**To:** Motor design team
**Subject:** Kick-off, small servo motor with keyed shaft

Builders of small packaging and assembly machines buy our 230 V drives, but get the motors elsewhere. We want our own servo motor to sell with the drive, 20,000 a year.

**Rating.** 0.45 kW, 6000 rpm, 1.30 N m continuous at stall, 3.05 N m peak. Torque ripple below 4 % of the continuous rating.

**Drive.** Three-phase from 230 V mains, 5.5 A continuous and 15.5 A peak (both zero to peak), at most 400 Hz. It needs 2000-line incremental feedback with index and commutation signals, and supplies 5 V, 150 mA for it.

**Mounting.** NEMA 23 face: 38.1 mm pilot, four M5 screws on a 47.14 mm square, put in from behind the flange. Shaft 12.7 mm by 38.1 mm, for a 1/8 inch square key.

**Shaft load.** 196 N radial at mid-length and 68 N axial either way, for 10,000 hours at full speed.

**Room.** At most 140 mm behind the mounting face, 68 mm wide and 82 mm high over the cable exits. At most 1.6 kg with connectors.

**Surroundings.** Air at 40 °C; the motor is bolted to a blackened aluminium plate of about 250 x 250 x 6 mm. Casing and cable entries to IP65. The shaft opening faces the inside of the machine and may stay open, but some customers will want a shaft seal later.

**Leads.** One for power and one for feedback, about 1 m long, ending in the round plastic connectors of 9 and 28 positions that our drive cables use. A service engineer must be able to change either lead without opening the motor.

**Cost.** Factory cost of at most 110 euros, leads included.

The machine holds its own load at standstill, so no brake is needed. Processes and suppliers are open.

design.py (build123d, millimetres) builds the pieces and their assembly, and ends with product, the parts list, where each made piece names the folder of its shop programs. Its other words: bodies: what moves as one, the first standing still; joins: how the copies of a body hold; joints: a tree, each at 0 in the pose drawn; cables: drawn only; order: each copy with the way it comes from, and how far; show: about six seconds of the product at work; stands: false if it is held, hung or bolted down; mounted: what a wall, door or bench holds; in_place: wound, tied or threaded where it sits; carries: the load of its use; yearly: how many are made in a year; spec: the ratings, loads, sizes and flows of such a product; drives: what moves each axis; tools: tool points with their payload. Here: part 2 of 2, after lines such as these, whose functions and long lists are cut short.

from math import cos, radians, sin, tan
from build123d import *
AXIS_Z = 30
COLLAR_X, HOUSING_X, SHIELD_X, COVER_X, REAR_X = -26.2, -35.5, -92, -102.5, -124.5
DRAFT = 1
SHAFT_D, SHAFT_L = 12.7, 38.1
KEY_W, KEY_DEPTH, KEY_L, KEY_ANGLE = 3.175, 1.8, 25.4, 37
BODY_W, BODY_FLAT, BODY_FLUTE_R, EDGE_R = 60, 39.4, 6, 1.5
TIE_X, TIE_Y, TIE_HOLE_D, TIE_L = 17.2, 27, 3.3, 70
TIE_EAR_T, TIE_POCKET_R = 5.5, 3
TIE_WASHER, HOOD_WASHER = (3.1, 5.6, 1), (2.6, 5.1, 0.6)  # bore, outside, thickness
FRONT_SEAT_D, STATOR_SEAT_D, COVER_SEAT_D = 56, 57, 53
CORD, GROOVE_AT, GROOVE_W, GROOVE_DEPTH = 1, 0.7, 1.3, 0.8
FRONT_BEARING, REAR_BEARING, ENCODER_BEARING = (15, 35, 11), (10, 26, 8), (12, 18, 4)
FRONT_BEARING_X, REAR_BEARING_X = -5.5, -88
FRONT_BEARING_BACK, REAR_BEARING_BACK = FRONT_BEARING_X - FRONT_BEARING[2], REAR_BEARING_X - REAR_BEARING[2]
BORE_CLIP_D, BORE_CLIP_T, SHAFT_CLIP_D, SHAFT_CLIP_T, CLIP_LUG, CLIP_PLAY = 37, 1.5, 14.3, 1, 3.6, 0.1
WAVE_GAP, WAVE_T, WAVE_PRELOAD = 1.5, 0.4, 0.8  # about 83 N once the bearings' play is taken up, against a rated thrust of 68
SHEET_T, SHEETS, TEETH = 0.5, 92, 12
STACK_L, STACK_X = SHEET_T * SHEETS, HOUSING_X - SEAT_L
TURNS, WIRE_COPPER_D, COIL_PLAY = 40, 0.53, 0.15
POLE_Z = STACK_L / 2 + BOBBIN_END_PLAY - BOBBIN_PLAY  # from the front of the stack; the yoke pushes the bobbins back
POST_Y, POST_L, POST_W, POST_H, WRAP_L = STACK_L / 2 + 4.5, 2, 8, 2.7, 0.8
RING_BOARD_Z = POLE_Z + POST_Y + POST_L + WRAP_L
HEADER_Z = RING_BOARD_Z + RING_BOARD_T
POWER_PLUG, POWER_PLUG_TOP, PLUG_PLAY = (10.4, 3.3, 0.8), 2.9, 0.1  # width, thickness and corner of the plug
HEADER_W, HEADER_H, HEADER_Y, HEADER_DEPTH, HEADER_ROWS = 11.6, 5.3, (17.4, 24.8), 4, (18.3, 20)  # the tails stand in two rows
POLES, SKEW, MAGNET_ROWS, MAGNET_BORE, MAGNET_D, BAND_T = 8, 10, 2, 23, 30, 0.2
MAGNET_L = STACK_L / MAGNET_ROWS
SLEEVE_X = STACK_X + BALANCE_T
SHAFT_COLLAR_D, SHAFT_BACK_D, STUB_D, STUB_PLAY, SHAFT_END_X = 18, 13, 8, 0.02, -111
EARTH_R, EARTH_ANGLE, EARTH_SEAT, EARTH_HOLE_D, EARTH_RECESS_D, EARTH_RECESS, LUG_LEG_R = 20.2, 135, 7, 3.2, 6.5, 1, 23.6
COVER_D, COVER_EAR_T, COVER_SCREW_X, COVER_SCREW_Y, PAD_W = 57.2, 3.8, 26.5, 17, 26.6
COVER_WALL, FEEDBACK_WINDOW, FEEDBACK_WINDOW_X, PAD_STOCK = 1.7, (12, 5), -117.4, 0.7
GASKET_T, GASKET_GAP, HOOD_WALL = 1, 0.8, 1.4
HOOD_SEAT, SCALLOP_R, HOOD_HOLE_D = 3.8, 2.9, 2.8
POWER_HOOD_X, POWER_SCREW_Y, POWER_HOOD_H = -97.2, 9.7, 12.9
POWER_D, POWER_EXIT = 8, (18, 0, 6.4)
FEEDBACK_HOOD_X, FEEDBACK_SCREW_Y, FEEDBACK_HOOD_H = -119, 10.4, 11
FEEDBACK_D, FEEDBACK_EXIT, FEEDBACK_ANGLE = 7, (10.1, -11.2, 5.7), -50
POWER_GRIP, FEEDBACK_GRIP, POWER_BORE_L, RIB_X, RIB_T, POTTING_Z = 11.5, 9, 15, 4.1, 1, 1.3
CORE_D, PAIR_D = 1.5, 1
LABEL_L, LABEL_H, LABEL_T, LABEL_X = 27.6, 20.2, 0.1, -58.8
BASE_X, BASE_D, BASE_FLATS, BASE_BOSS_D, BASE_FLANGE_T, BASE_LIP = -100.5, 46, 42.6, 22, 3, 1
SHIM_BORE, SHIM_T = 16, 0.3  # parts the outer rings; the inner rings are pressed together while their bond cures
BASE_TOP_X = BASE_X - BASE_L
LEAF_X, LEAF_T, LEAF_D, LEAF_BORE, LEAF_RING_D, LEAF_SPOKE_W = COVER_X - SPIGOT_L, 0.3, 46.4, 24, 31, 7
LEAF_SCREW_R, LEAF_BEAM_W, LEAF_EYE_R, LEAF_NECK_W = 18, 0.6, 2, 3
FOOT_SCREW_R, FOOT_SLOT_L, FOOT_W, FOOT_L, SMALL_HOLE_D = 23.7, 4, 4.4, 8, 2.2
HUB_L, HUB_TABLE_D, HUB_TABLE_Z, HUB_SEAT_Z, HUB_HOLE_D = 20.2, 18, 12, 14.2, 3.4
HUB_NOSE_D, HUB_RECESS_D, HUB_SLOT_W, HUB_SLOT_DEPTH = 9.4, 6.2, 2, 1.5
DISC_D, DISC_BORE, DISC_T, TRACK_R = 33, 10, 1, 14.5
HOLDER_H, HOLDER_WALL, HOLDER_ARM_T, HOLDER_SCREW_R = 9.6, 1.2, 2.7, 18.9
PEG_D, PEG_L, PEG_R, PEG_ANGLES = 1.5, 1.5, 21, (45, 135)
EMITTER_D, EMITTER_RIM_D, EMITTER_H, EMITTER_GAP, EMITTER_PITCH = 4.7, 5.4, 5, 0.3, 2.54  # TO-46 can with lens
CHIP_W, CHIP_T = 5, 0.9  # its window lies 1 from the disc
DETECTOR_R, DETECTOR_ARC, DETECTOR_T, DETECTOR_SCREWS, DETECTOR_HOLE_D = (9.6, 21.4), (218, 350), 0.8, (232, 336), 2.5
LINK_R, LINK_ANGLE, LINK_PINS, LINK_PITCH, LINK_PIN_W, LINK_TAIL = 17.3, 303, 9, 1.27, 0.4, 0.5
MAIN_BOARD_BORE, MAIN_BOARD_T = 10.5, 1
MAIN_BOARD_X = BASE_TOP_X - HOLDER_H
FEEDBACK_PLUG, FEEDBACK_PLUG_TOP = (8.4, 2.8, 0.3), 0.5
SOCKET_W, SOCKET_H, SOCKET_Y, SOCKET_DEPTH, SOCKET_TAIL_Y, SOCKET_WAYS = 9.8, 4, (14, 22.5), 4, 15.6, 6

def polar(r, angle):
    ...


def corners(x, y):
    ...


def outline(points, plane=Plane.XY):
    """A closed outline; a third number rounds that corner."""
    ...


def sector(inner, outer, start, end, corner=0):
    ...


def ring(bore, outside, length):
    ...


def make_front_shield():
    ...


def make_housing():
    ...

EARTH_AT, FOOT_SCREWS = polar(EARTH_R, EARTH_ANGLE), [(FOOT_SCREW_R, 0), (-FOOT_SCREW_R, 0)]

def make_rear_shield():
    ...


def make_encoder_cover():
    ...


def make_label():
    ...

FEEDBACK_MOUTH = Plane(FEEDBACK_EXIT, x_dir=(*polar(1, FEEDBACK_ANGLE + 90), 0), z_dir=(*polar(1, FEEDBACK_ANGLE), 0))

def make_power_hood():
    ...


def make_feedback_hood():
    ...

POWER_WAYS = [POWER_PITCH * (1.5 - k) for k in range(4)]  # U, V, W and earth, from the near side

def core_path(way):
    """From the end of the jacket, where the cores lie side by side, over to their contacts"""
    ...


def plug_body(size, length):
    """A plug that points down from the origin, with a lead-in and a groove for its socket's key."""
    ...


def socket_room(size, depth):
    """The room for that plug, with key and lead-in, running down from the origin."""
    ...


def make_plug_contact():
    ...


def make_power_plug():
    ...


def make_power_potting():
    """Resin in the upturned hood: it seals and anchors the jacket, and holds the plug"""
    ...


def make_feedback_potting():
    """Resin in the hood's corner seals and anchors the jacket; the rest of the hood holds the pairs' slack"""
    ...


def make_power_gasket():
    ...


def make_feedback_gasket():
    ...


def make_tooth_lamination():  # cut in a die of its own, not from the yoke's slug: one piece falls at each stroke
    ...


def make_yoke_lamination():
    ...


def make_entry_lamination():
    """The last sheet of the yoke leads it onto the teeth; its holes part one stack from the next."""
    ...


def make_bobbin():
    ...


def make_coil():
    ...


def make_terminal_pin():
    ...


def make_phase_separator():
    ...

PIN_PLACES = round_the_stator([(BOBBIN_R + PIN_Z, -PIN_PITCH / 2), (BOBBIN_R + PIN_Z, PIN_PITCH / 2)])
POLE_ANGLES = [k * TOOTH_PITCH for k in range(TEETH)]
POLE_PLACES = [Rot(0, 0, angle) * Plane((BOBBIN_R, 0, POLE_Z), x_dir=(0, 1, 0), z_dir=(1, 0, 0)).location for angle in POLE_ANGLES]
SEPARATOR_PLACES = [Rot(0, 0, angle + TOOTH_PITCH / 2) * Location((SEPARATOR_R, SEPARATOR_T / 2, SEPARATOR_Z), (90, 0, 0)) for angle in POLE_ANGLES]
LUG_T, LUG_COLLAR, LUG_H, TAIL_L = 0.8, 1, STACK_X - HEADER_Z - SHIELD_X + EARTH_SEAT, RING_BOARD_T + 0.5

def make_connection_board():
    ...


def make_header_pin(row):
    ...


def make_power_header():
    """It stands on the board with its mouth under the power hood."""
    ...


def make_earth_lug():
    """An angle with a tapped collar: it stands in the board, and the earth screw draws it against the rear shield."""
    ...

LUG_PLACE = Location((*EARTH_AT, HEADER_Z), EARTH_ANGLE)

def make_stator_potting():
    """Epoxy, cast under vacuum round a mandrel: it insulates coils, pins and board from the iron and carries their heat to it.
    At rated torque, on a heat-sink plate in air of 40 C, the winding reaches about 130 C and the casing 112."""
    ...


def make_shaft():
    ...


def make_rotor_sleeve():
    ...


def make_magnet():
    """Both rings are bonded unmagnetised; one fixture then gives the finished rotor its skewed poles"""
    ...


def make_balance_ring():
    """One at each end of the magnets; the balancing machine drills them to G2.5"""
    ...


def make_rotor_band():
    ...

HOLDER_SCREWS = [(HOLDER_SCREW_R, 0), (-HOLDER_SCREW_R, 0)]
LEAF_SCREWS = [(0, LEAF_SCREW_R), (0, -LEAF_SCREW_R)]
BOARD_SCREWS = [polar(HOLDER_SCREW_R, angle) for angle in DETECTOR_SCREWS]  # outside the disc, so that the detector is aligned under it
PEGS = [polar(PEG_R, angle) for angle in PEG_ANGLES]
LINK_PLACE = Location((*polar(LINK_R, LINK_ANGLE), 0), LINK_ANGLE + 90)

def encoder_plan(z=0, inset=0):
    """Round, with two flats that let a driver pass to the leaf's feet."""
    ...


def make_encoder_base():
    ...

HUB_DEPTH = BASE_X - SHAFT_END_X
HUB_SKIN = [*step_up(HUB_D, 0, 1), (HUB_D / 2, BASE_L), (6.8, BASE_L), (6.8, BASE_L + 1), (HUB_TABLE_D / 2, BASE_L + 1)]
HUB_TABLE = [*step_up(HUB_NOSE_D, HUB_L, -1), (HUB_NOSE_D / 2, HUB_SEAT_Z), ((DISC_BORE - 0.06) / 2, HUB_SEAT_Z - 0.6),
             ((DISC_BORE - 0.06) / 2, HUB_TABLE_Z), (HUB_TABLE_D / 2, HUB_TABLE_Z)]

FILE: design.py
def make_encoder_hub():
    """Its slotted nose reaches through the board. For phasing, direct current locks the rotor, and a tubular key turns the hub
    to the edge of track U and holds it there while a driver inside the key tightens the screw."""
    bore = [(HUB_RECESS_D / 2, HUB_L), (HUB_RECESS_D / 2, HUB_SEAT_Z), (HUB_HOLE_D / 2, HUB_SEAT_Z), (HUB_HOLE_D / 2, HUB_DEPTH),
            (STUB_D / 2, HUB_DEPTH), (STUB_D / 2, 0.3), (STUB_D / 2 + 0.3, 0)]
    with BuildPart() as hub:
        revolve(outline([*HUB_SKIN, *reversed(HUB_TABLE), *bore], Plane.XZ), Axis.Z)
        with Locations((0, 0, HUB_L)):
            Box(HUB_TABLE_D, HUB_SLOT_W, 2 * HUB_SLOT_DEPTH, mode=Mode.SUBTRACT)
    return hub.part


def make_bearing_shim():
    return ring(SHIM_BORE, ENCODER_BEARING[1], SHIM_T)


def make_code_disc():
    return ring(DISC_BORE, DISC_D, DISC_T)


def make_encoder_leaf():
    """A stiff frame between four thin beams: two lead to the feet, two to the base. It gives 40 N/mm radially, and holds 360 N m/rad."""
    inside = 2 * LEAF_SCREW_R - LEAF_BEAM_W
    with BuildSketch() as windows:
        Rectangle(inside, inside)
        Circle(LEAF_RING_D / 2, mode=Mode.SUBTRACT)
        for angle in (45, -45):
            Rectangle(2 * LEAF_D, LEAF_SPOKE_W, rotation=angle, mode=Mode.SUBTRACT)
        fillet(windows.vertices(), 0.4)
        with Locations(*[(x, y * (1 - LEAF_EYE_R / LEAF_SCREW_R)) for x, y in LEAF_SCREWS]):
            Ellipse(3, 1)
        with Locations(*LEAF_SCREWS):
            Circle(LEAF_EYE_R, mode=Mode.SUBTRACT)
    with BuildPart() as leaf:
        with BuildSketch():
            Rectangle(inside + 2 * LEAF_BEAM_W, inside + 2 * LEAF_BEAM_W)
            Circle(LEAF_D / 2, mode=Mode.INTERSECT)
            Rectangle(2 * FOOT_SCREW_R, LEAF_NECK_W)
            with Locations(*LEAF_SCREWS):
                Circle(LEAF_EYE_R)
                Circle(SMALL_HOLE_D / 2, mode=Mode.SUBTRACT)
            with Locations(*FOOT_SCREWS):
                RectangleRounded(FOOT_W, FOOT_L, 1.5)
                SlotOverall(FOOT_SLOT_L, SMALL_HOLE_D, rotation=90, mode=Mode.SUBTRACT)  # trims the phasing
            Circle(LEAF_BORE / 2, mode=Mode.SUBTRACT)
            add(windows.sketch, mode=Mode.SUBTRACT)
        extrude(amount=LEAF_T)
    return leaf.part


def make_emitter_holder():
    with BuildPart() as holder:
        extrude(encoder_plan(HOLDER_H), -HOLDER_H, taper=DRAFT)
        extrude(encoder_plan(0, HOLDER_WALL), HOLDER_H, taper=DRAFT, mode=Mode.SUBTRACT)
        with BuildSketch():
            with Locations(*HOLDER_SCREWS):
                RectangleRounded(4.2, 4.4, 1.2)
            with Locations(*[Location((*polar(PEG_R + 0.3, angle), 0), angle) for angle in PEG_ANGLES]):
                RectangleRounded(2.6, 1.7, 0.5)
        extrude(amount=HOLDER_H, taper=-0.7)
        with BuildSketch(Plane.XY.offset(HOLDER_H - HOLDER_ARM_T)):
            with Locations((0, -TRACK_R - 1.9)):
                RectangleRounded(8.2, 11.6, 0.6)
        extrude(amount=HOLDER_ARM_T, taper=-DRAFT)
        with BuildSketch():
            with Locations(*PEGS):
                Circle(PEG_D / 2)
        extrude(amount=-PEG_L, taper=3)
        with BuildSketch(Plane.XY.offset(HOLDER_H - SOCKET_H - 0.3)):
            with Locations((0, BASE_D / 2)):
                Rectangle(SOCKET_W + 0.6, 6)
        extrude(amount=HOLDER_H, taper=-DRAFT, mode=Mode.SUBTRACT)
        with BuildSketch(Plane.XY.offset(HOLDER_H)):
            with Locations(*HOLDER_SCREWS):
                Circle(SMALL_HOLE_D / 2)
        extrude(amount=-HOLDER_H, taper=-0.6, mode=Mode.SUBTRACT)
        with Locations((0, -TRACK_R, HOLDER_H)):
            CounterBoreHole(EMITTER_D / 2 + 0.1, EMITTER_RIM_D / 2 + 0.2, 1)
    return holder.part


def make_emitter():
    r, rim, top = EMITTER_D / 2, EMITTER_RIM_D / 2, -EMITTER_GAP
    with BuildPart() as emitter:
        revolve(outline([(0, top), (rim, top), (rim, top - 0.3), (r, top - 0.3), (r, top - EMITTER_H, 1.5), (0, top - EMITTER_H)], Plane.XZ), Axis.Z)
        with BuildSketch(Plane.XY.offset(top)):
            with GridLocations(EMITTER_PITCH, 0, 2, 1):
                Circle(0.45 / 2)
        extrude(amount=EMITTER_GAP + MAIN_BOARD_T + LINK_TAIL)
    return emitter.part


LINK_HOLE_D, EMITTER_HOLE_D = 0.65, 0.7
LINK_HOLES = [tuple((LINK_PLACE * Pos((k - LINK_PINS // 2) * LINK_PITCH, 0)).position)[:2] for k in range(LINK_PINS)]
EMITTER_HOLES = [(side * EMITTER_PITCH / 2, -TRACK_R) for side in (-1, 1)]
SOCKET_HOLES = [((k - (SOCKET_WAYS - 1) / 2) * LINK_PITCH, SOCKET_TAIL_Y + side * LINK_PITCH / 2) for k in range(SOCKET_WAYS) for side in (-1, 1)]


def detector_plan():
    with BuildSketch() as plan:
        add(sector(*DETECTOR_R, *DETECTOR_ARC))
        Rectangle(BASE_FLATS - 2 * HOLDER_WALL - 0.8, 2 * BASE_D, mode=Mode.INTERSECT)
    return plan.sketch


def make_detector_board():
    with BuildPart() as board:
        extrude(detector_plan(), DETECTOR_T)
        with Locations(*BOARD_SCREWS):
            Hole(DETECTOR_HOLE_D / 2)
        with Locations(*LINK_HOLES):
            Hole(LINK_HOLE_D / 2)
    return board.part


def make_encoder_board():
    with BuildPart() as board:
        extrude(encoder_plan(), MAIN_BOARD_T)
        Hole(MAIN_BOARD_BORE / 2)
        with Locations(*HOLDER_SCREWS):
            Hole(SMALL_HOLE_D / 2)
        with Locations(*LINK_HOLES, *SOCKET_HOLES):
            Hole(LINK_HOLE_D / 2)
        with Locations(*EMITTER_HOLES):
            Hole(EMITTER_HOLE_D / 2)
    return board.part


def block(length, width, height):
    with BuildPart() as piece:
        Box(length, width, height, align=(Align.CENTER, Align.CENTER, Align.MIN))
    return piece.part


def make_board_link():
    """The insulator of the pin header."""
    with BuildPart() as strip:
        with BuildSketch():
            Rectangle(LINK_PINS * LINK_PITCH, 2)
            with GridLocations(LINK_PITCH, 0, LINK_PINS, 1):
                Rectangle(LINK_PIN_W, LINK_PIN_W, mode=Mode.SUBTRACT)
        extrude(amount=1)
    return strip.part


def make_link_pin():
    return block(LINK_PIN_W, LINK_PIN_W, HOLDER_H + MAIN_BOARD_T + 2 * LINK_TAIL)


def make_photodetector():
    return block(CHIP_W, CHIP_W, CHIP_T)


def make_encoder_socket():
    """It hangs under the board, with its mouth under the cover's window."""
    with BuildPart() as socket:
        with Locations((0, SOCKET_Y[0])):
            Box(SOCKET_W, SOCKET_Y[1] - SOCKET_Y[0], SOCKET_H, align=(Align.CENTER, Align.MIN, Align.MAX))
        with Locations(Plane((0, SOCKET_Y[1], MAIN_BOARD_X - FEEDBACK_WINDOW_X), x_dir=(0, 0, -1), z_dir=(0, 1, 0))):
            add(socket_room(FEEDBACK_PLUG, SOCKET_DEPTH), mode=Mode.SUBTRACT)
        with BuildSketch():
            with Locations(*SOCKET_HOLES):
                Rectangle(LINK_PIN_W, LINK_PIN_W)
        extrude(amount=MAIN_BOARD_T + LINK_TAIL)
    return socket.part


def make_encoder_plug():
    return plug_body(FEEDBACK_PLUG, FEEDBACK_PLUG_TOP + BODY_W / 2 - SOCKET_Y[1] + SOCKET_DEPTH)


# ---------------------------------------------------------------- Standard parts

def raceway(bearing):
    """Pitch radius and radius of the balls."""
    return (bearing[0] + bearing[1]) / 4, (bearing[1] - bearing[0]) * 0.14


def make_inner_ring(bearing):
    """The inner ring with its balls."""
    (bore, _, width), (pitch, ball) = bearing, raceway(bearing)
    with BuildPart() as piece:
        add(ring(bore, 2 * pitch - 1.2 * ball, width))
        chamfer(piece.edges().filter_by(GeomType.CIRCLE).group_by(SortBy.RADIUS)[0], 0.3)
        with Locations((0, 0, width / 2)), PolarLocations(pitch, 8, 22.5):
            Sphere(ball)
    return piece.part


def make_outer_ring(bearing):
    """The outer ring with both shields."""
    (_, outside, width), (pitch, ball) = bearing, raceway(bearing)
    with BuildPart() as piece:
        add(ring(2 * pitch + 1.2 * ball, outside, width))
        chamfer(piece.edges().filter_by(GeomType.CIRCLE).group_by(SortBy.RADIUS)[-1], 0.3)
        with Locations((0, 0, width / 2)):
            Torus(pitch, ball + 0.03, mode=Mode.SUBTRACT)
        with Locations((0, 0, 0.3), (0, 0, width - 0.6)):
            add(ring(2 * pitch - 1.2 * ball + 0.5, outside - 1, 0.3))
    return piece.part


def make_bore_circlip():
    with BuildPart() as clip:
        with BuildSketch():
            Circle(BORE_CLIP_D / 2)
            with Locations((0, 0.7)):
                Circle(BORE_CLIP_D / 2 - 2.7, mode=Mode.SUBTRACT)
            with Locations((0, BORE_CLIP_D / 2)):
                Rectangle(7, 10, mode=Mode.SUBTRACT)
            with Locations((5.2, 14.3), (-5.2, 14.3)):
                Circle(2.1)
                Circle(1.2, mode=Mode.SUBTRACT)
        extrude(amount=BORE_CLIP_T)
    return clip.part


def make_shaft_circlip():
    with BuildPart() as clip:
        with BuildSketch():
            with Locations((0, -0.5)):
                Circle(SHAFT_CLIP_D / 2 + 1.7)
            with PolarLocations(SHAFT_CLIP_D / 2 + CLIP_LUG / 2, 2, 73, 68):
                Circle(CLIP_LUG / 2)
                Circle(0.85, mode=Mode.SUBTRACT)
            Circle(SHAFT_CLIP_D / 2, mode=Mode.SUBTRACT)
            Rectangle(1.2, SHAFT_CLIP_D, align=(Align.CENTER, Align.MIN), mode=Mode.SUBTRACT)
        extrude(amount=SHAFT_CLIP_T)
    return clip.part


def make_wave_washer():
    """Three waves, at their free height."""
    swing = (WAVE_GAP + WAVE_PRELOAD - WAVE_T) / 2
    with BuildPart() as wave:
        for angle in range(0, 121, 10):
            with BuildSketch(Plane.XZ.rotated((0, 0, angle))):
                with Locations((11.5, swing * cos(radians(3 * angle)))):
                    Rectangle(2.6, WAVE_T)
        loft(ruled=True)
    with BuildPart() as washer:
        with PolarLocations(0, 3):
            add(wave.part)
    return washer.part


def make_o_ring(seat_d):
    with BuildPart() as seal:
        Torus((seat_d - CORD) / 2, CORD / 2)
    return seal.part


def make_cap_screw(length):
    with BuildPart() as screw:
        revolve(outline([(0, -length), (1.2, -length), (1.5, 0.3 - length), (1.5, 0), (2.75, 0), (2.75, 3, 0.3), (0, 3)], Plane.XZ), Axis.Z)
        with BuildSketch(Plane.XY.offset(3)):
            RegularPolygon(2.5 / 2, 6, major_radius=False)
        extrude(amount=-1.6, mode=Mode.SUBTRACT)
    return screw.part


def make_pan_screw(d, length):
    head, high = {2: (4, 1.6), 2.5: (5, 2.1), 3: (5.6, 2.4)}[d]
    with BuildPart() as screw:
        revolve(outline([(0, -length), (d / 2 - 0.25, -length), (d / 2, 0.25 - length), (d / 2, 0), (head / 2, 0), (head / 2, high, 0.55 * high),
                         (0, high)], Plane.XZ), Axis.Z)
        with BuildSketch(Plane.XY.offset(high)):
            Rectangle(d, d / 4)
            Rectangle(d / 4, d)
        extrude(amount=-0.6 * high, mode=Mode.SUBTRACT)
    return screw.part


def make_spring_washer(size):
    """Split, and pressed flat under the head of the screw that it comes on."""
    with BuildPart() as washer:
        add(ring(*size))
        Box(size[1], 0.3, 3 * size[2], align=(Align.MIN, Align.CENTER, Align.CENTER), mode=Mode.SUBTRACT)
    return washer.part


LOCK_WASHER_T = 0.4


def make_earth_washer():
    """Its teeth are pressed flat."""
    with BuildPart() as washer:
        add(ring(3.2, 6, LOCK_WASHER_T))
        with PolarLocations(3, 6):
            Box(1.4, 1, 1, mode=Mode.SUBTRACT)
    return washer.part


CONNECTOR_L, POWER_CONNECTOR_D, FEEDBACK_CONNECTOR_D = 52, 28, 34


def make_connector(d, cable_d, contacts):
    """A round plastic plug with cable clamp, back shell and ribbed coupling ring"""
    r = d / 2
    with BuildPart() as plug:
        revolve(outline([(0, 12), (cable_d / 2, 12), (cable_d / 2, 0), (7, 0, 1), (7, 10), (r - 3, 18, 2), (r - 3, 32), (r - 0.8, 32, 0.5),
                         (r - 0.8, 47, 0.5), (r - 5, 47), (r - 5, CONNECTOR_L, 0.5), (0, CONNECTOR_L)], Plane.XZ), Axis.Z)
        with BuildSketch(Plane.XY.offset(33)):
            with PolarLocations(r - 1, 16):
                Circle(1)
        extrude(amount=13)
        with BuildSketch(Plane.XY.offset(47)):
            with Locations((0, r - 5)):
                Rectangle(2, 2)
        extrude(amount=4)
        with BuildSketch(Plane.XY.offset(CONNECTOR_L)):
            for radius, count in contacts:
                with PolarLocations(radius, count):
                    Circle(1)
        extrude(amount=-6, mode=Mode.SUBTRACT)
    return plug.part


STRAP_W, STRAP_T, STRAP_HEAD = 3.6, 1, 5.6


def cable_tie(oval, head, turn):
    with BuildPart() as tie:
        with BuildSketch():
            Ellipse(oval[0] + STRAP_T, oval[1] + STRAP_T)
        extrude(amount=STRAP_W / 2, both=True)
        with BuildSketch():
            with Locations(head):
                RectangleRounded(STRAP_HEAD, STRAP_HEAD, 1.2, rotation=turn)
        extrude(amount=STRAP_HEAD / 2, both=True)
        with BuildSketch():
            Ellipse(*oval)
        extrude(amount=STRAP_HEAD, both=True, mode=Mode.SUBTRACT)
    return tie.part


def make_front_cable_tie():
    return cable_tie((13.1, 11.3), (8, 11), 10)


def make_rear_cable_tie():
    return cable_tie((13.6, 8.8), (-2, 11), 5)


# ---------------------------------------------------------------- Places

def fore(x, turn=0):
    """On the axis, with z toward the shaft's tip and y up."""
    return Plane((x, 0, AXIS_Z), x_dir=(0, 1, 0), z_dir=(1, 0, 0)).location * Rot(0, 0, turn)


def aft(x, turn=0):
    """On the axis, with z toward the rear and y up."""
    return Plane((x, 0, AXIS_Z), x_dir=(0, -1, 0), z_dir=(-1, 0, 0)).location * Rot(0, 0, turn)


TOP_Z = AXIS_Z + BODY_W / 2
SEAL_AT = GROOVE_AT + GROOVE_W / 2
STATOR, EARTH_HEAD_X = aft(STACK_X), COVER_X + EARTH_RECESS
HOOD_SCREWS = [(x, side * y, TOP_Z + HOOD_SEAT) for x, y in ((POWER_HOOD_X, POWER_SCREW_Y), (FEEDBACK_HOOD_X, FEEDBACK_SCREW_Y)) for side in (1, -1)]
FRONT_TIE = Plane((1.8, 36.4, 64.7), x_dir=(0.89, -0.42, 0.2), z_dir=(-0.46, -0.75, 0.48))
REAR_TIE = Plane((-98.4, 35.2, 71.7), x_dir=(0.93, -0.29, 0.23), z_dir=(-0.36, -0.85, 0.38))
POWER_END, FEEDBACK_END = (-70, 56, POWER_CONNECTOR_D / 2), (-84, 92, FEEDBACK_CONNECTOR_D / 2)

if __name__ == "__main__":
    tooth, yoke, bobbin, coil = make_tooth_lamination(), make_yoke_lamination(), make_bobbin(), make_coil()
    pin, separator, magnet, link_pin = make_terminal_pin(), make_phase_separator(), make_magnet(), make_link_pin()
    contact, long_pin, short_pin = make_plug_contact(), *map(make_header_pin, HEADER_ROWS)
    small_inner, small_outer = make_inner_ring(ENCODER_BEARING), make_outer_ring(ENCODER_BEARING)
    tie_screw, pan_screw = make_cap_screw(TIE_L), make_pan_screw(2.5, 8)
    foot_screw, short_screw, long_screw = (make_pan_screw(2, length) for length in (3, 4, 14))
    tie_washer, hood_washer, balance_ring = make_spring_washer(TIE_WASHER), make_spring_washer(HOOD_WASHER), make_balance_ring()
    small_seats = [aft(BASE_X - BASE_LIP - k * (ENCODER_BEARING[2] + SHIM_T)) for k in range(2)]
    gasket_z = TOP_Z - (GASKET_T - GASKET_GAP) / 2
    assembly = Compound(children=[
        fore(0) * make_front_shield(),  # Front shield-1
        fore(SHIELD_X) * make_housing(),  # Housing-1
        aft(SHIELD_X) * make_rear_shield(),  # Rear shield-1
        aft(COVER_X) * make_encoder_cover(),  # Encoder cover-1
        *[aft(SHIELD_X - TIE_EAR_T) * Pos(x, y) * tie_washer for x, y in corners(TIE_X, TIE_Y)],  # Tie washer
        *[aft(SHIELD_X - TIE_EAR_T - TIE_WASHER[2]) * Pos(x, y) * tie_screw for x, y in corners(TIE_X, TIE_Y)],  # Tie screw
        *[aft(COVER_X - COVER_EAR_T) * Pos(x, y) * pan_screw for x, y in corners(COVER_SCREW_X, COVER_SCREW_Y)],  # Cover screw
        fore(HOUSING_X - SEAL_AT) * make_o_ring(FRONT_SEAT_D),  # Front O-ring-1
        fore(SHIELD_X + SEAL_AT) * make_o_ring(STATOR_SEAT_D),  # Rear O-ring-1
        fore(COVER_X - SEAL_AT) * make_o_ring(COVER_SEAT_D),  # Cover O-ring-1
        Location((LABEL_X, -BODY_W / 2, AXIS_Z), (90, 0, 0)) * make_label(),  # Label-1
        Pos(POWER_HOOD_X, 0, TOP_Z) * make_power_hood(),  # Power hood-1
        Pos(POWER_HOOD_X, 0, TOP_Z) * make_power_potting(),  # Power potting-1
        Pos(POWER_HOOD_X, 0, TOP_Z + POWER_PLUG_TOP) * make_power_plug(),  # Power plug-1
        *[Pos(POWER_HOOD_X, -way, TOP_Z + POWER_PLUG_TOP) * contact for way in POWER_WAYS],  # Plug contact
        Pos(POWER_HOOD_X, 0, gasket_z) * make_power_gasket(),  # Power gasket-1
        Pos(FEEDBACK_HOOD_X, 0, TOP_Z) * make_feedback_hood(),  # Feedback hood-1
        Pos(FEEDBACK_HOOD_X, 0, TOP_Z) * make_feedback_potting(),  # Feedback potting-1
        Pos(FEEDBACK_HOOD_X, 0, gasket_z) * make_feedback_gasket(),  # Feedback gasket-1
        *[Pos(x, y, z) * hood_washer for x, y, z in HOOD_SCREWS],  # Hood washer
        *[Pos(x, y, z + HOOD_WASHER[2]) * pan_screw for x, y, z in HOOD_SCREWS],  # Hood screw
        *[STATOR * Pos(0, 0, k * SHEET_T) * tooth for k in range(SHEETS)],  # Tooth lamination
        *[STATOR * Pos(0, 0, k * SHEET_T) * yoke for k in range(SHEETS - 1)],  # Yoke lamination
        STATOR * Pos(0, 0, STACK_L - SHEET_T) * make_entry_lamination(),  # Entry lamination-1
        *[STATOR * place * bobbin for place in POLE_PLACES],  # Bobbin
        *[STATOR * place * coil for place in POLE_PLACES],  # Stator coil
        *[STATOR * Pos(x, y, POLE_Z + POST_Y) * pin for x, y in PIN_PLACES],  # Terminal pin
        *[STATOR * place * separator for place in SEPARATOR_PLACES],  # Phase separator
        STATOR * Pos(0, 0, RING_BOARD_Z) * make_connection_board(),  # Connection board-1
        STATOR * Pos(0, 0, HEADER_Z) * make_power_header(),  # Power header-1
        *[STATOR * Pos(way, 0, HEADER_Z) * long_pin for way in POWER_WAYS[::2]],  # Long header pin
        *[STATOR * Pos(way, 0, HEADER_Z) * short_pin for way in POWER_WAYS[1::2]],  # Short header pin
        STATOR * LUG_PLACE * make_earth_lug(),  # Earth lug-1
        STATOR * make_stator_potting(),  # Stator potting-1
        aft(EARTH_HEAD_X) * Pos(EARTH_AT) * make_earth_washer(),  # Earth washer-1
        aft(EARTH_HEAD_X - LOCK_WASHER_T) * Pos(EARTH_AT) * make_pan_screw(3, 5),  # Earth screw-1
        fore(0, KEY_ANGLE) * make_shaft(),  # Shaft-1
        fore(STACK_X - STACK_L) * make_rotor_sleeve(),  # Rotor sleeve-1
        *[aft(STACK_X - row * MAGNET_L) * magnet for row in range(MAGNET_ROWS)],  # Rotor magnet
        *[aft(x) * balance_ring for x in (SLEEVE_X, STACK_X - STACK_L)],  # Balance ring
        aft(STACK_X) * make_rotor_band(),  # Rotor band-1
        aft(FRONT_BEARING_X) * make_inner_ring(FRONT_BEARING),  # Front bearing inner-1
        aft(FRONT_BEARING_X) * make_outer_ring(FRONT_BEARING),  # Front bearing outer-1
        aft(REAR_BEARING_X) * make_inner_ring(REAR_BEARING),  # Rear bearing inner-1
        aft(REAR_BEARING_X) * make_outer_ring(REAR_BEARING),  # Rear bearing outer-1
        aft(FRONT_BEARING_BACK) * make_bore_circlip(),  # Bore circlip-1
        fore(FRONT_BEARING_X) * make_shaft_circlip(),  # Shaft circlip-1
        aft(REAR_BEARING_BACK - WAVE_GAP / 2) * make_wave_washer(),  # Wave washer-1
        aft(BASE_X) * make_encoder_base(),  # Encoder base-1
        *[place * small_inner for place in small_seats],  # Encoder bearing inner
        *[place * small_outer for place in small_seats],  # Encoder bearing outer
        aft(BASE_X - BASE_LIP - ENCODER_BEARING[2]) * make_bearing_shim(),  # Bearing shim-1
        aft(BASE_X) * make_encoder_hub(),  # Encoder hub-1
        aft(BASE_X - HUB_TABLE_Z) * make_code_disc(),  # Code disc-1
        aft(BASE_X - HUB_SEAT_Z) * make_pan_screw(3, 10),  # Hub screw-1
        aft(LEAF_X) * make_encoder_leaf(),  # Encoder leaf-1
        *[fore(LEAF_X) * Pos(x, y) * short_screw for x, y in LEAF_SCREWS],  # Leaf screw
        *[aft(LEAF_X - LEAF_T) * Pos(x, y) * foot_screw for x, y in FOOT_SCREWS],  # Foot screw
        aft(BASE_TOP_X) * make_detector_board(),  # Detector board-1
        *[aft(BASE_TOP_X - DETECTOR_T) * Pos(x, y) * short_screw for x, y in BOARD_SCREWS],  # Detector screw
        aft(BASE_TOP_X - DETECTOR_T) * Pos(0, -TRACK_R) * make_photodetector(),  # Photodetector-1
        aft(BASE_TOP_X - DETECTOR_T) * LINK_PLACE * make_board_link(),  # Board link-1
        *[aft(BASE_TOP_X + LINK_TAIL) * Location((x, y, 0), LINK_ANGLE) * link_pin for x, y in LINK_HOLES],  # Link pin
        aft(BASE_TOP_X) * make_emitter_holder(),  # Emitter holder-1
        aft(MAIN_BOARD_X) * Pos(0, -TRACK_R) * make_emitter(),  # Emitter-1
        aft(MAIN_BOARD_X) * make_encoder_board(),  # Encoder board-1
        *[aft(MAIN_BOARD_X - MAIN_BOARD_T) * Pos(x, y) * long_screw for x, y in HOLDER_SCREWS],  # Board screw
        aft(MAIN_BOARD_X) * make_encoder_socket(),  # Encoder socket-1
        Pos(FEEDBACK_WINDOW_X, 0, TOP_Z + FEEDBACK_PLUG_TOP) * make_encoder_plug(),  # Encoder plug-1
        Location(POWER_END, (0, -90, 0)) * make_connector(POWER_CONNECTOR_D, POWER_D, [(0, 1), (5, 8)]),  # Power connector-1
        Location(FEEDBACK_END, (0, -90, 0)) * make_connector(FEEDBACK_CONNECTOR_D, FEEDBACK_D, [(2.5, 4), (6, 9), (9.5, 15)]),  # Feedback connector-1
        FRONT_TIE.location * make_front_cable_tie(),  # Front cable tie-1
        REAR_TIE.location * make_rear_cable_tie(),  # Rear cable tie-1
    ])


# ---------------------------------------------------------------- Cables

# Both leads are coiled for shipping
POWER_COIL = [
    (-66, 1, 65.5), (-46.5, 7, 68.5), (-28, 13.5, 70), (-12, 24, 66), (-6, 35.5, 61.5), (-7, 63, 54), (-26, 79, 46.5), (-55.5, 85.5, 55.5),
    (-78, 73, 67.5), (-87.5, 45, 69.5), (-89.5, 32.5, 74.5), (-80.5, 7.5, 91.5), (-60, -1, 100), (-36, 1, 95), (-17.5, 6, 85), (0, 13.5, 74),
    (8.5, 29.5, 65), (1, 59, 47), (-19, 71.5, 39.5), (-48, 71.5, 38.5), (-84, 68.5, 42), (-99.5, 48, 56.5), (-100, 38, 71), (-91.5, 27.5, 86.5),
    (-68, 16.5, 93), (-39.5, 20.5, 90), (-12, 23, 84), (6.5, 38, 71), (8, 69.5, 54), (-6, 81, 39), (-29.5, 80, 30.5), (-54.5, 59.5, 15.5)]
FEEDBACK_COIL = [
    (-92, -21, 66), (-74.5, -20.5, 66), (-51, -13, 65.5), (-27.5, -4, 68.5), (-6.5, 9.5, 67.5), (1.5, 33, 59.5), (-2, 47.5, 49),
    (-17.5, 63.5, 44), (-48.5, 67, 47), (-75.5, 56, 51), (-92.5, 41.5, 62.5), (-96, 32.5, 67.5), (-92, 18.5, 75), (-69, 6.5, 80.5),
    (-43.5, 14.5, 78), (-20, 26, 72), (-3.5, 43.5, 67), (-7.5, 73, 57.5), (-24.5, 85.5, 42), (-52, 81.5, 40.5), (-78, 71, 51),
    (-104, 49.5, 68), (-106.5, 39, 72.5), (-82.5, 2.5, 88), (-61, -3, 93), (-39, 7, 87.5), (-17.5, 19.5, 78), (1.5, 38.5, 65),
    (-4.5, 79.5, 50), (-20, 90, 37), (-42, 85, 22.5), (-61, 86, 15)]
FORWARD, BACKWARD, UP, DOWN = (1, 0, 0), (-1, 0, 0), (0, 0, 1), (0, 0, -1)
PAIR_LOOP = [((-1, 0, 7.6), 110), ((5.1, 6.5, 6.2), 5), ((9.1, 3.2, 6.1), -85), ((5.9, -0.7, 6.1), -175)]  # place in the hood, heading


def cable(d, finish, *through):
    return {"d": d, "finish": finish, "through": [["frame", list(point), list(way)] for point, way in through]}


def coiled(d, mouth, way, gripped, coil, end):
    """A cable from inside its hood, through the coil, into its connector."""
    points = [mouth, *map(Vector, coil), Vector(end)]
    turns = [(b, ((b - a).normalized() + (c - b).normalized()).normalized()) for a, b, c in zip(points, points[1:], points[2:])]
    return cable(d, "black rubber", (mouth - way * gripped, way), (mouth, way), *turns, (end, BACKWARD), (Vector(end) - (12, 0, 0), BACKWARD))


def power_cables():
    """The cores run through the hood's resin into the plug."""
    hood_at = Vector(POWER_HOOD_X, 0, TOP_Z)
    cores = [cable(CORE_D, f"{colour} plastic", *[(hood_at + path @ t, path % t) for t in (0, 0.35, 0.7, 1)])
             for colour, path in zip(("red", "white", "black", "green"), map(core_path, POWER_WAYS))]
    return [coiled(POWER_D, hood_at + POWER_EXIT, Vector(FORWARD), POWER_GRIP, POWER_COIL, POWER_END), *cores]


def feedback_cables():
    """The pairs take one turn in the hood, so that it lifts clear of the plug."""
    hood_at, way = Vector(FEEDBACK_HOOD_X, 0, TOP_Z), FEEDBACK_MOUTH.z_dir
    loop = [(FEEDBACK_MOUTH.offset(-FEEDBACK_GRIP).origin, FEEDBACK_ANGLE + 180), *PAIR_LOOP]
    pairs = []
    for k, colour in enumerate(("red", "green", "blue", "yellow", "grey", "brown")):
        row, column = (PAIR_D + 0.1) * (1 - k % 3), (PAIR_D + 0.1) * (k // 3 - 0.5)
        turn = [(hood_at + at + (*polar(column, heading + 90), row), (*polar(1, heading), 0)) for at, heading in loop]
        plug = (FEEDBACK_WINDOW_X, ((SOCKET_WAYS - 1) / 2 - k) * LINK_PITCH, TOP_Z + FEEDBACK_PLUG_TOP)
        pairs.append(cable(PAIR_D, f"{colour} plastic", *turn, (plug, DOWN)))
    return [coiled(FEEDBACK_D, hood_at + FEEDBACK_EXIT, way, FEEDBACK_GRIP, FEEDBACK_COIL, FEEDBACK_END), *pairs]


# ---------------------------------------------------------------- Product

def copies(name, count):
    return [f"{name}-{k + 1}" for k in range(count)]


def put(names, way, travel):
    return {"put": [names] if isinstance(names, str) else names, "from": list(way), "travel": travel}


def stacked(sheets):
    first, *others = sheets
    return [{"put": [first]}, *[put(sheet, BACKWARD, 5) for sheet in others]]


def made(name, material, finish, **more):
    return {name: {"folder": name.lower().replace(" ", "_"), "material": material, "finish": finish, **more}}


def bought(name, material, finish, grams, **more):
    return {"bought": name, "material": material, "finish": finish, "grams": grams, **more}


STAR, YOKE = copies("Tooth lamination", SHEETS), [*copies("Yoke lamination", SHEETS - 1), "Entry lamination-1"]
MAGNETS, BALANCE_RINGS = copies("Rotor magnet", MAGNET_ROWS), copies("Balance ring", 2)
HEADER, PLUG = (f"keyed {part} 4-way, pitch 2.5, 250 V 8 A, 125 C" for part in ("right-angle header", "crimp plug"))
GREASE = "polyurea grease 150 C"
CORE_STEEL = "electrical steel M400-50A"
PINS, HEADER_PINS = copies("Terminal pin", 2 * TEETH), [*copies("Long header pin", 2), *copies("Short header pin", 2)]
POLE_PINS = [PINS[2 * k:2 * k + 2] for k in range(TEETH)]
LOCKED_SCREWS = {
    "Shaft-1": ["Hub screw-1"],
    "Front shield-1": copies("Tie screw", 4),
    "Rear shield-1": [*copies("Foot screw", 2), *copies("Cover screw", 4), "Hood screw-1", "Hood screw-2"],
    "Encoder cover-1": ["Hood screw-3", "Hood screw-4"],
    "Encoder base-1": [*copies("Leaf screw", 2), *copies("Detector screw", 2), *copies("Board screw", 2)],
}

product = {
    "name": "Servo motor with keyed shaft",
    "yearly": 20000,

    "pieces": {
        **made("Front shield", "aluminium A380", "aluminium"),
        **made("Housing", "aluminium 6063-T6", "black paint"),
        **made("Rear shield", "aluminium A380", "aluminium"),
        **made("Encoder cover", "aluminium A380", "aluminium"),
        **made("Label", "PET", "white plastic"),
        **made("Power hood", "PBT-GF30 V0", "black plastic"),
        **made("Feedback hood", "PBT-GF30 V0", "black plastic"),
        **made("Power gasket", "rubber FKM", "black rubber"),
        **made("Feedback gasket", "rubber FKM", "black rubber"),
        # The core's strip comes insulated on both faces, class C-5
        **made("Tooth lamination", CORE_STEEL, "steel"),
        **made("Yoke lamination", CORE_STEEL, "steel"),
        **made("Entry lamination", CORE_STEEL, "steel"),
        **made("Bobbin", "PPS-GF40", "white plastic"),
        **made("Phase separator", "PET", "white plastic"),  # DMD, film between two fleeces that take up the resin: class F
        **made("Connection board", "FR4", "green plastic"),
        **made("Shaft", "steel C45", "steel"),
        **made("Rotor sleeve", "alloy steel 42CrMo4", "steel"),
        **made("Balance ring", "brass C260", "brass"),
        **made("Encoder base", "aluminium A380", "aluminium"),
        **made("Encoder hub", "stainless steel 303", "stainless steel"),
        **made("Encoder leaf", "stainless spring steel 301", "stainless steel"),
        **made("Emitter holder", "PBT-GF30 V0", "black plastic"),
        **made("Detector board", "FR4", "green plastic"),
        **made("Encoder board", "FR4", "green plastic"),
        "Stator coil": bought(f"enamelled copper wire {WIRE_COPPER_D} grade 2 class H, motor winding of {TURNS} turns", "copper", "copper", 9.2),
        "Stator potting": bought("filled epoxy potting resin class H, 1.2 W/mK, poured", "resin", "black plastic", 32),
        "Terminal pin": bought("tinned terminal pin 1 x 5", "brass", "tin", 0.03),
        "Rotor magnet": bought(f"radial NdFeB ring magnet N45SH 30 x 23 x 23, {POLES} poles skewed {SKEW} degrees over both rings", "neodymium", "nickel", 50),
        "Rotor band": bought("aramid roving tape with epoxy", "aramid", "yellow plastic", 1.2),
        "Front bearing inner": bought(f"ball bearing 6202ZZ C3 15 x 35 x 11, {GREASE}", "steel", "steel", 19),
        "Front bearing outer": bought(f"ball bearing 6202ZZ C3 15 x 35 x 11, {GREASE}", "steel", "steel", 26),
        "Rear bearing inner": bought(f"ball bearing 6000ZZ C3 10 x 26 x 8, {GREASE}", "steel", "steel", 8),
        "Rear bearing outer": bought(f"ball bearing 6000ZZ C3 10 x 26 x 8, {GREASE}", "steel", "steel", 11),
        "Encoder bearing inner": bought(f"ball bearing 6701ZZ 12 x 18 x 4, {GREASE}", "steel", "steel", 1.1),
        "Encoder bearing outer": bought(f"ball bearing 6701ZZ 12 x 18 x 4, {GREASE}", "steel", "steel", 2),
        "Bearing shim": bought("shim ring 16 x 18 x 0.3", "spring steel", "steel", 0.13),
        "Bore circlip": bought("circlip DIN 472 35 x 1.5", "spring steel", "blackened steel", 3.5, flexible=True),
        "Shaft circlip": bought("circlip DIN 471 15 x 1", "spring steel", "steel", 0.7, flexible=True),
        "Wave washer": bought("wave spring washer 25.6 x 20.4 x 0.4", "spring steel", "blackened steel", 0.6, flexible=True),
        "Front O-ring": {"bought": "ORING 54x1", "material": "rubber FKM"},
        "Rear O-ring": {"bought": "ORING 55x1", "material": "rubber FKM"},
        "Cover O-ring": {"bought": "ORING 51x1", "material": "rubber FKM"},
        "Code disc": bought("glass code disc 33 x 10 x 1, 2000 lines with index and 8-pole tracks", "glass", "clear", 1.9),
        "Photodetector": bought("six-channel phased photodiode array chip QFN32 5 V", "epoxy", "black plastic", 0.06),
        "Emitter": bought("infrared emitter diode 850 nm 20 mA, TO-46 with collimating lens, 125 C", "glass", "gold", 0.25),
        "Board link": bought("pin header 1 x 9, pitch 1.27", "PA6", "black plastic", 0.03),
        "Link pin": bought("pin header 1 x 9, pitch 1.27", "brass", "gold", 0.013),
        "Encoder socket": bought("keyed right-angle socket 2 x 6, pitch 1.27, 125 C", "PPS", "black plastic", 0.4),
        "Encoder plug": bought("keyed crimp plug 2 x 6, pitch 1.27, 125 C", "PPS", "black plastic", 0.3),
        "Power header": bought(HEADER, "PPS", "white plastic", 0.45),
        "Long header pin": bought(HEADER, "brass", "tin", 0.04),
        "Short header pin": bought(HEADER, "brass", "tin", 0.03),
        "Power plug": bought(PLUG, "PPS", "white plastic", 0.45),
        "Plug contact": bought(PLUG, "phosphor bronze", "tin", 0.1),
        "Earth lug": bought("right-angle earth screw terminal M3 for circuit boards", "brass", "tin", 0.3,
                            threads=[{"male": False, "d": 3, "pitch": 0.5, "from": [0, 0, LUG_H], "to": [0, 0, LUG_H - LUG_T - LUG_COLLAR]}]),
        "Earth washer": bought("toothed lock washer DIN 6797 A 3.2", "spring steel", "zinc steel", 0.05),
        "Power potting": bought("polyurethane potting resin, poured", "resin", "black plastic", 2.6),
        "Feedback potting": bought("polyurethane potting resin, poured", "resin", "black plastic", 0.3),
        "Power connector": bought("circular plastic connector plug CPC 13-9, 600 V 17 A", "PA6", "black plastic", 22),
        "Feedback connector": bought("circular plastic connector plug CPC 17-28", "PA6", "black plastic", 32),
        "Front cable tie": bought("nylon cable tie 3.6 x 140", "PA6", "white plastic", 0.5, flexible=True),
        "Rear cable tie": bought("nylon cable tie 3.6 x 100", "PA6", "white plastic", 0.5, flexible=True),
        "Tie washer": bought("spring lock washer DIN 7980 3, captive on its screw", "spring steel", "zinc steel", 0.13),
        "Hood washer": bought("spring lock washer DIN 127 B 2.5, captive on its screw", "spring steel", "zinc steel", 0.07),
        "Tie screw": {"bought": f"ISO4762 M3x{TIE_L}", "finish": "zinc steel"},
        "Cover screw": {"bought": "ISO7045 M2.5x8"},
        "Hood screw": {"bought": "ISO7045 M2.5x8"},
        "Earth screw": {"bought": "ISO7045 M3x5"},
        "Hub screw": {"bought": "ISO7045 M3x10"},
        "Leaf screw": {"bought": "ISO7045 M2x4"},
        "Foot screw": {"bought": "ISO7045 M2x3"},
        "Detector screw": {"bought": "ISO7045 M2x4"},
        "Board screw": {"bought": "ISO7045 M2x14"},
    },
    "bodies": {
        "frame": ["Front shield-1"],
        "rotor": ["Shaft-1", "Rotor sleeve-1", *MAGNETS, *BALANCE_RINGS, "Rotor band-1", "Front bearing inner-1", "Rear bearing inner-1",
                  "Shaft circlip-1", "Encoder hub-1", *copies("Encoder bearing inner", 2), "Code disc-1", "Hub screw-1"],
    },
    "joins": [
        *[[a, b, "press"] for stack in (STAR, YOKE) for a, b in zip(stack, stack[1:])],
        *[[a, b, "press"] for a, b in zip(STAR, YOKE[:-1])],  # the yoke is shrunk on
        *[[sheet, "Housing-1", "press"] for sheet in YOKE],  # and so is the housing
        ["Stator potting-1", "Housing-1", "glue"],
        *[[copy, "Stator potting-1", "glue"] for name in ("Bobbin", "Stator coil", "Phase separator") for copy in copies(name, TEETH)],
        *[[pin, f"Bobbin-{k + 1}", "overmould"] for k in range(TEETH) for pin in POLE_PINS[k]],
        *[[pin, other, "solder"] for k in range(TEETH) for pin in POLE_PINS[k] for other in (f"Stator coil-{k + 1}", "Connection board-1")],
        *[[pin, "Connection board-1", "solder"] for pin in (*HEADER_PINS, "Earth lug-1")],
        ["Rotor sleeve-1", "Shaft-1", "press"],
        *[[balance, "Shaft-1", "glue"] for balance in BALANCE_RINGS],
        *[[magnet, other, "glue"] for magnet in MAGNETS for other in ("Rotor sleeve-1", "Rotor band-1")],
        ["Front bearing inner-1", "Shaft-1", "press"],
        ["Front bearing outer-1", "Front shield-1", "glue"],
        ["Rear bearing inner-1", "Shaft-1", "press"],
        ["Bore circlip-1", "Front shield-1", "snap"],
        ["Shaft circlip-1", "Shaft-1", "snap"],
        *[[race, "Encoder hub-1", "glue"] for race in copies("Encoder bearing inner", 2)],
        *[[race, "Encoder base-1", "glue"] for race in copies("Encoder bearing outer", 2)],
        ["Code disc-1", "Encoder hub-1", "glue"],
        ["Photodetector-1", "Detector board-1", "solder"],
        *[[pin, board, "solder"] for pin in copies("Link pin", LINK_PINS) for board in ("Detector board-1", "Encoder board-1")],
        ["Emitter-1", "Encoder board-1", "solder"],
        ["Encoder socket-1", "Encoder board-1", "solder"],
        ["Power plug-1", "Power potting-1", "glue"],
        ["Power potting-1", "Power hood-1", "glue"],
        ["Feedback potting-1", "Feedback hood-1", "glue"],
        ["Label-1", "Housing-1", "glue"],
        # Removable thread locker, which a driver undoes
        *[[screw, tapped, "glue"] for tapped, screws in LOCKED_SCREWS.items() for screw in screws],
    ],
    "joints": [{"name": "shaft", "type": "hinge", "on": "frame", "moves": "rotor", "at": [0, 0, AXIS_Z], "axis": list(FORWARD)}],
    "drives": [{"joint": "shaft", "by": ["Stator coil-1", "Rotor magnet-1"], "rated": 1.3, "peak": 3.05, "speed": 36000, "brake": False}],
    "tools": [{"on": "Shaft-1", "at": [SHAFT_L / 2, 0, AXIS_Z], "payload_kg": 20}],
    # Motor rail: the separate drive gives 230 V three-phase, 5.0 A continuous as set and 15.5 A at most (zero to peak). Power connector, power cable,
    #   red, white and black cores of 0.75 mm2, plug, header, connection board, pins, four coils a phase, star point.
    #   The green core earths the rear shield through plug, header, board, lug and a screw of its own.
    # Encoder rail: the drive gives 5 V, 150 mA. Feedback connector, feedback cable, six pairs, plug, socket, encoder board, then the emitter
    # Cores and pairs are insulated with ETFE for 150 C; the jackets are cross-linked polyolefin, for 125 C.
    # There is no brake, fan or thermal switch; fuses, current limit and stop button belong to the drive.
    "cables": [*power_cables(), *feedback_cables()],
    "order": [
        *[{"group": f"pole {k + 1}", "steps": [{"put": POLE_PINS[k]}, put(f"Bobbin-{k + 1}", FORWARD, 8),
                                               {"put": [f"Stator coil-{k + 1}"], "in_place": "wound"}]} for k in range(TEETH)],
        {"group": "yoke", "steps": stacked(YOKE)},
        {"group": "ring board", "steps": [{"put": ["Connection board-1"]}, put(["Power header-1", *HEADER_PINS, "Earth lug-1"], BACKWARD, 10)]},
        {"group": "stator", "steps": [
            *stacked(STAR),
            *[put(f"@pole {k + 1}", (0, *polar(1, 180 - angle)), 15) for k, angle in enumerate(POLE_ANGLES)],
            put(copies("Phase separator", TEETH), FORWARD, 60),
            put("@yoke", FORWARD, 60),
            put("@ring board", BACKWARD, 10),
            put("Housing-1", FORWARD, 70),  # the shrinking fixture takes the stator by its header and sets it square to the housing
            {"put": ["Stator potting-1"], "in_place": "poured"}]},
        {"group": "rotor", "steps": [
            {"put": ["Shaft-1"]},
            put(BALANCE_RINGS[0], BACKWARD, 80),
            put("Rotor sleeve-1", BACKWARD, 80),
            *[put(magnet, BACKWARD, 80) for magnet in MAGNETS],
            put(BALANCE_RINGS[1], BACKWARD, 30),
            {"put": ["Rotor band-1"], "in_place": "wound"},
            put(["Rear bearing inner-1", "Rear bearing outer-1"], BACKWARD, 30)]},
        {"group": "rear end", "steps": [
            {"put": ["Rear shield-1"]},
            put("Rear O-ring-1", FORWARD, 10),
            put("Cover O-ring-1", BACKWARD, 10),
            put("Wave washer-1", FORWARD, 20)]},  # it sticks in the seat's grease
        # Both leads are finished and tested aside, with their plugs
        {"group": "power lead", "steps": [{"put": ["Power hood-1"]}, {"put": ["Power potting-1"], "in_place": "poured"},
                                          put(["Power plug-1", *copies("Plug contact", 4)], DOWN, 10)]},
        {"group": "feedback lead", "steps": [{"put": ["Feedback hood-1"]}, {"put": ["Feedback potting-1"], "in_place": "poured"}]},
        {"group": "detector", "steps": [
            {"put": ["Detector board-1"]},
            put("Photodetector-1", BACKWARD, 10),
            put(["Board link-1", *copies("Link pin", LINK_PINS)], BACKWARD, 10)]},
        {"group": "main board", "steps": [{"put": ["Encoder board-1"]}, put(["Emitter-1", "Encoder socket-1"], FORWARD, 10)]},
        {"group": "encoder", "steps": [
            {"put": ["Encoder base-1"]},
            put(["Encoder bearing inner-1", "Encoder bearing outer-1"], BACKWARD, 15),
            put("Bearing shim-1", BACKWARD, 15),
            put(["Encoder bearing inner-2", "Encoder bearing outer-2"], BACKWARD, 15),
            put("Encoder hub-1", BACKWARD, 15),
            put("Encoder leaf-1", FORWARD, 10),
            put(copies("Leaf screw", 2), FORWARD, 10),
            put("@detector", BACKWARD, 15),
            put("Code disc-1", BACKWARD, 15),
            put(copies("Detector screw", 2), BACKWARD, 15),
            put("Emitter holder-1", BACKWARD, 15),
            put("@main board", BACKWARD, 10),
            put(copies("Board screw", 2), BACKWARD, 20)]},
        {"put": ["Front shield-1"]},
        put(["Front bearing inner-1", "Front bearing outer-1"], BACKWARD, 35),
        put("Bore circlip-1", BACKWARD, 25),
        put("Front O-ring-1", BACKWARD, 10),
        put("@rotor", BACKWARD, 85),
        put("Shaft circlip-1", FORWARD, 50),
        put("@stator", BACKWARD, 85),
        put("@rear end", BACKWARD, 30),
        put([*copies("Tie washer", 4), "Earth washer-1"], BACKWARD, 10),
        put([*copies("Tie screw", 4), "Earth screw-1"], BACKWARD, 85),
        put("@encoder", BACKWARD, 15),
        put(copies("Foot screw", 2), BACKWARD, 25),
        put("Hub screw-1", BACKWARD, 25),
        put("Encoder cover-1", BACKWARD, 25),
        put(copies("Cover screw", 4), BACKWARD, 30),
        put(["Power gasket-1", "Feedback gasket-1"], UP, 10),
        put("@power lead", UP, 15),
        put("Encoder plug-1", UP, 15),
        put("@feedback lead", UP, 10),
        put(copies("Hood washer", 4), UP, 15),
        put(copies("Hood screw", 4), UP, 20),
        put("Label-1", (0, -1, 0), 10),
        put(["Power connector-1", "Feedback connector-1"], BACKWARD, 20),
        {"put": ["Front cable tie-1", "Rear cable tie-1"], "in_place": "tied"},
    ],
    "show": [{"move": {"shaft": 90}, "seconds": 0.8}, {"move": {"shaft": 180}, "seconds": 0.8}, {"move": {"shaft": 0}, "seconds": 1},
             {"move": {"shaft": 1080}, "seconds": 3.4, "steady": True}],
    "carries": [{"on": ["Shaft-1"], "newtons": 196}],
    "stands": False,  # it is bolted to its machine by the flange
    "mounted": ["Front shield-1"],
    "spec": {
        "grams": 1360,
        "volts": 230, "watts": 450, "ip": 65,  # the housing; the shaft opening has no seal
        "mates": [["Front shield-1", "NEMA 23"]],
        "loads": [{"on": "Shaft-1", "newtons": 68, "way": list(BACKWARD), "at": [SHAFT_L, 0, AXIS_Z]}, {"joint": "shaft", "newton_metres": 3.05}],
    },
}
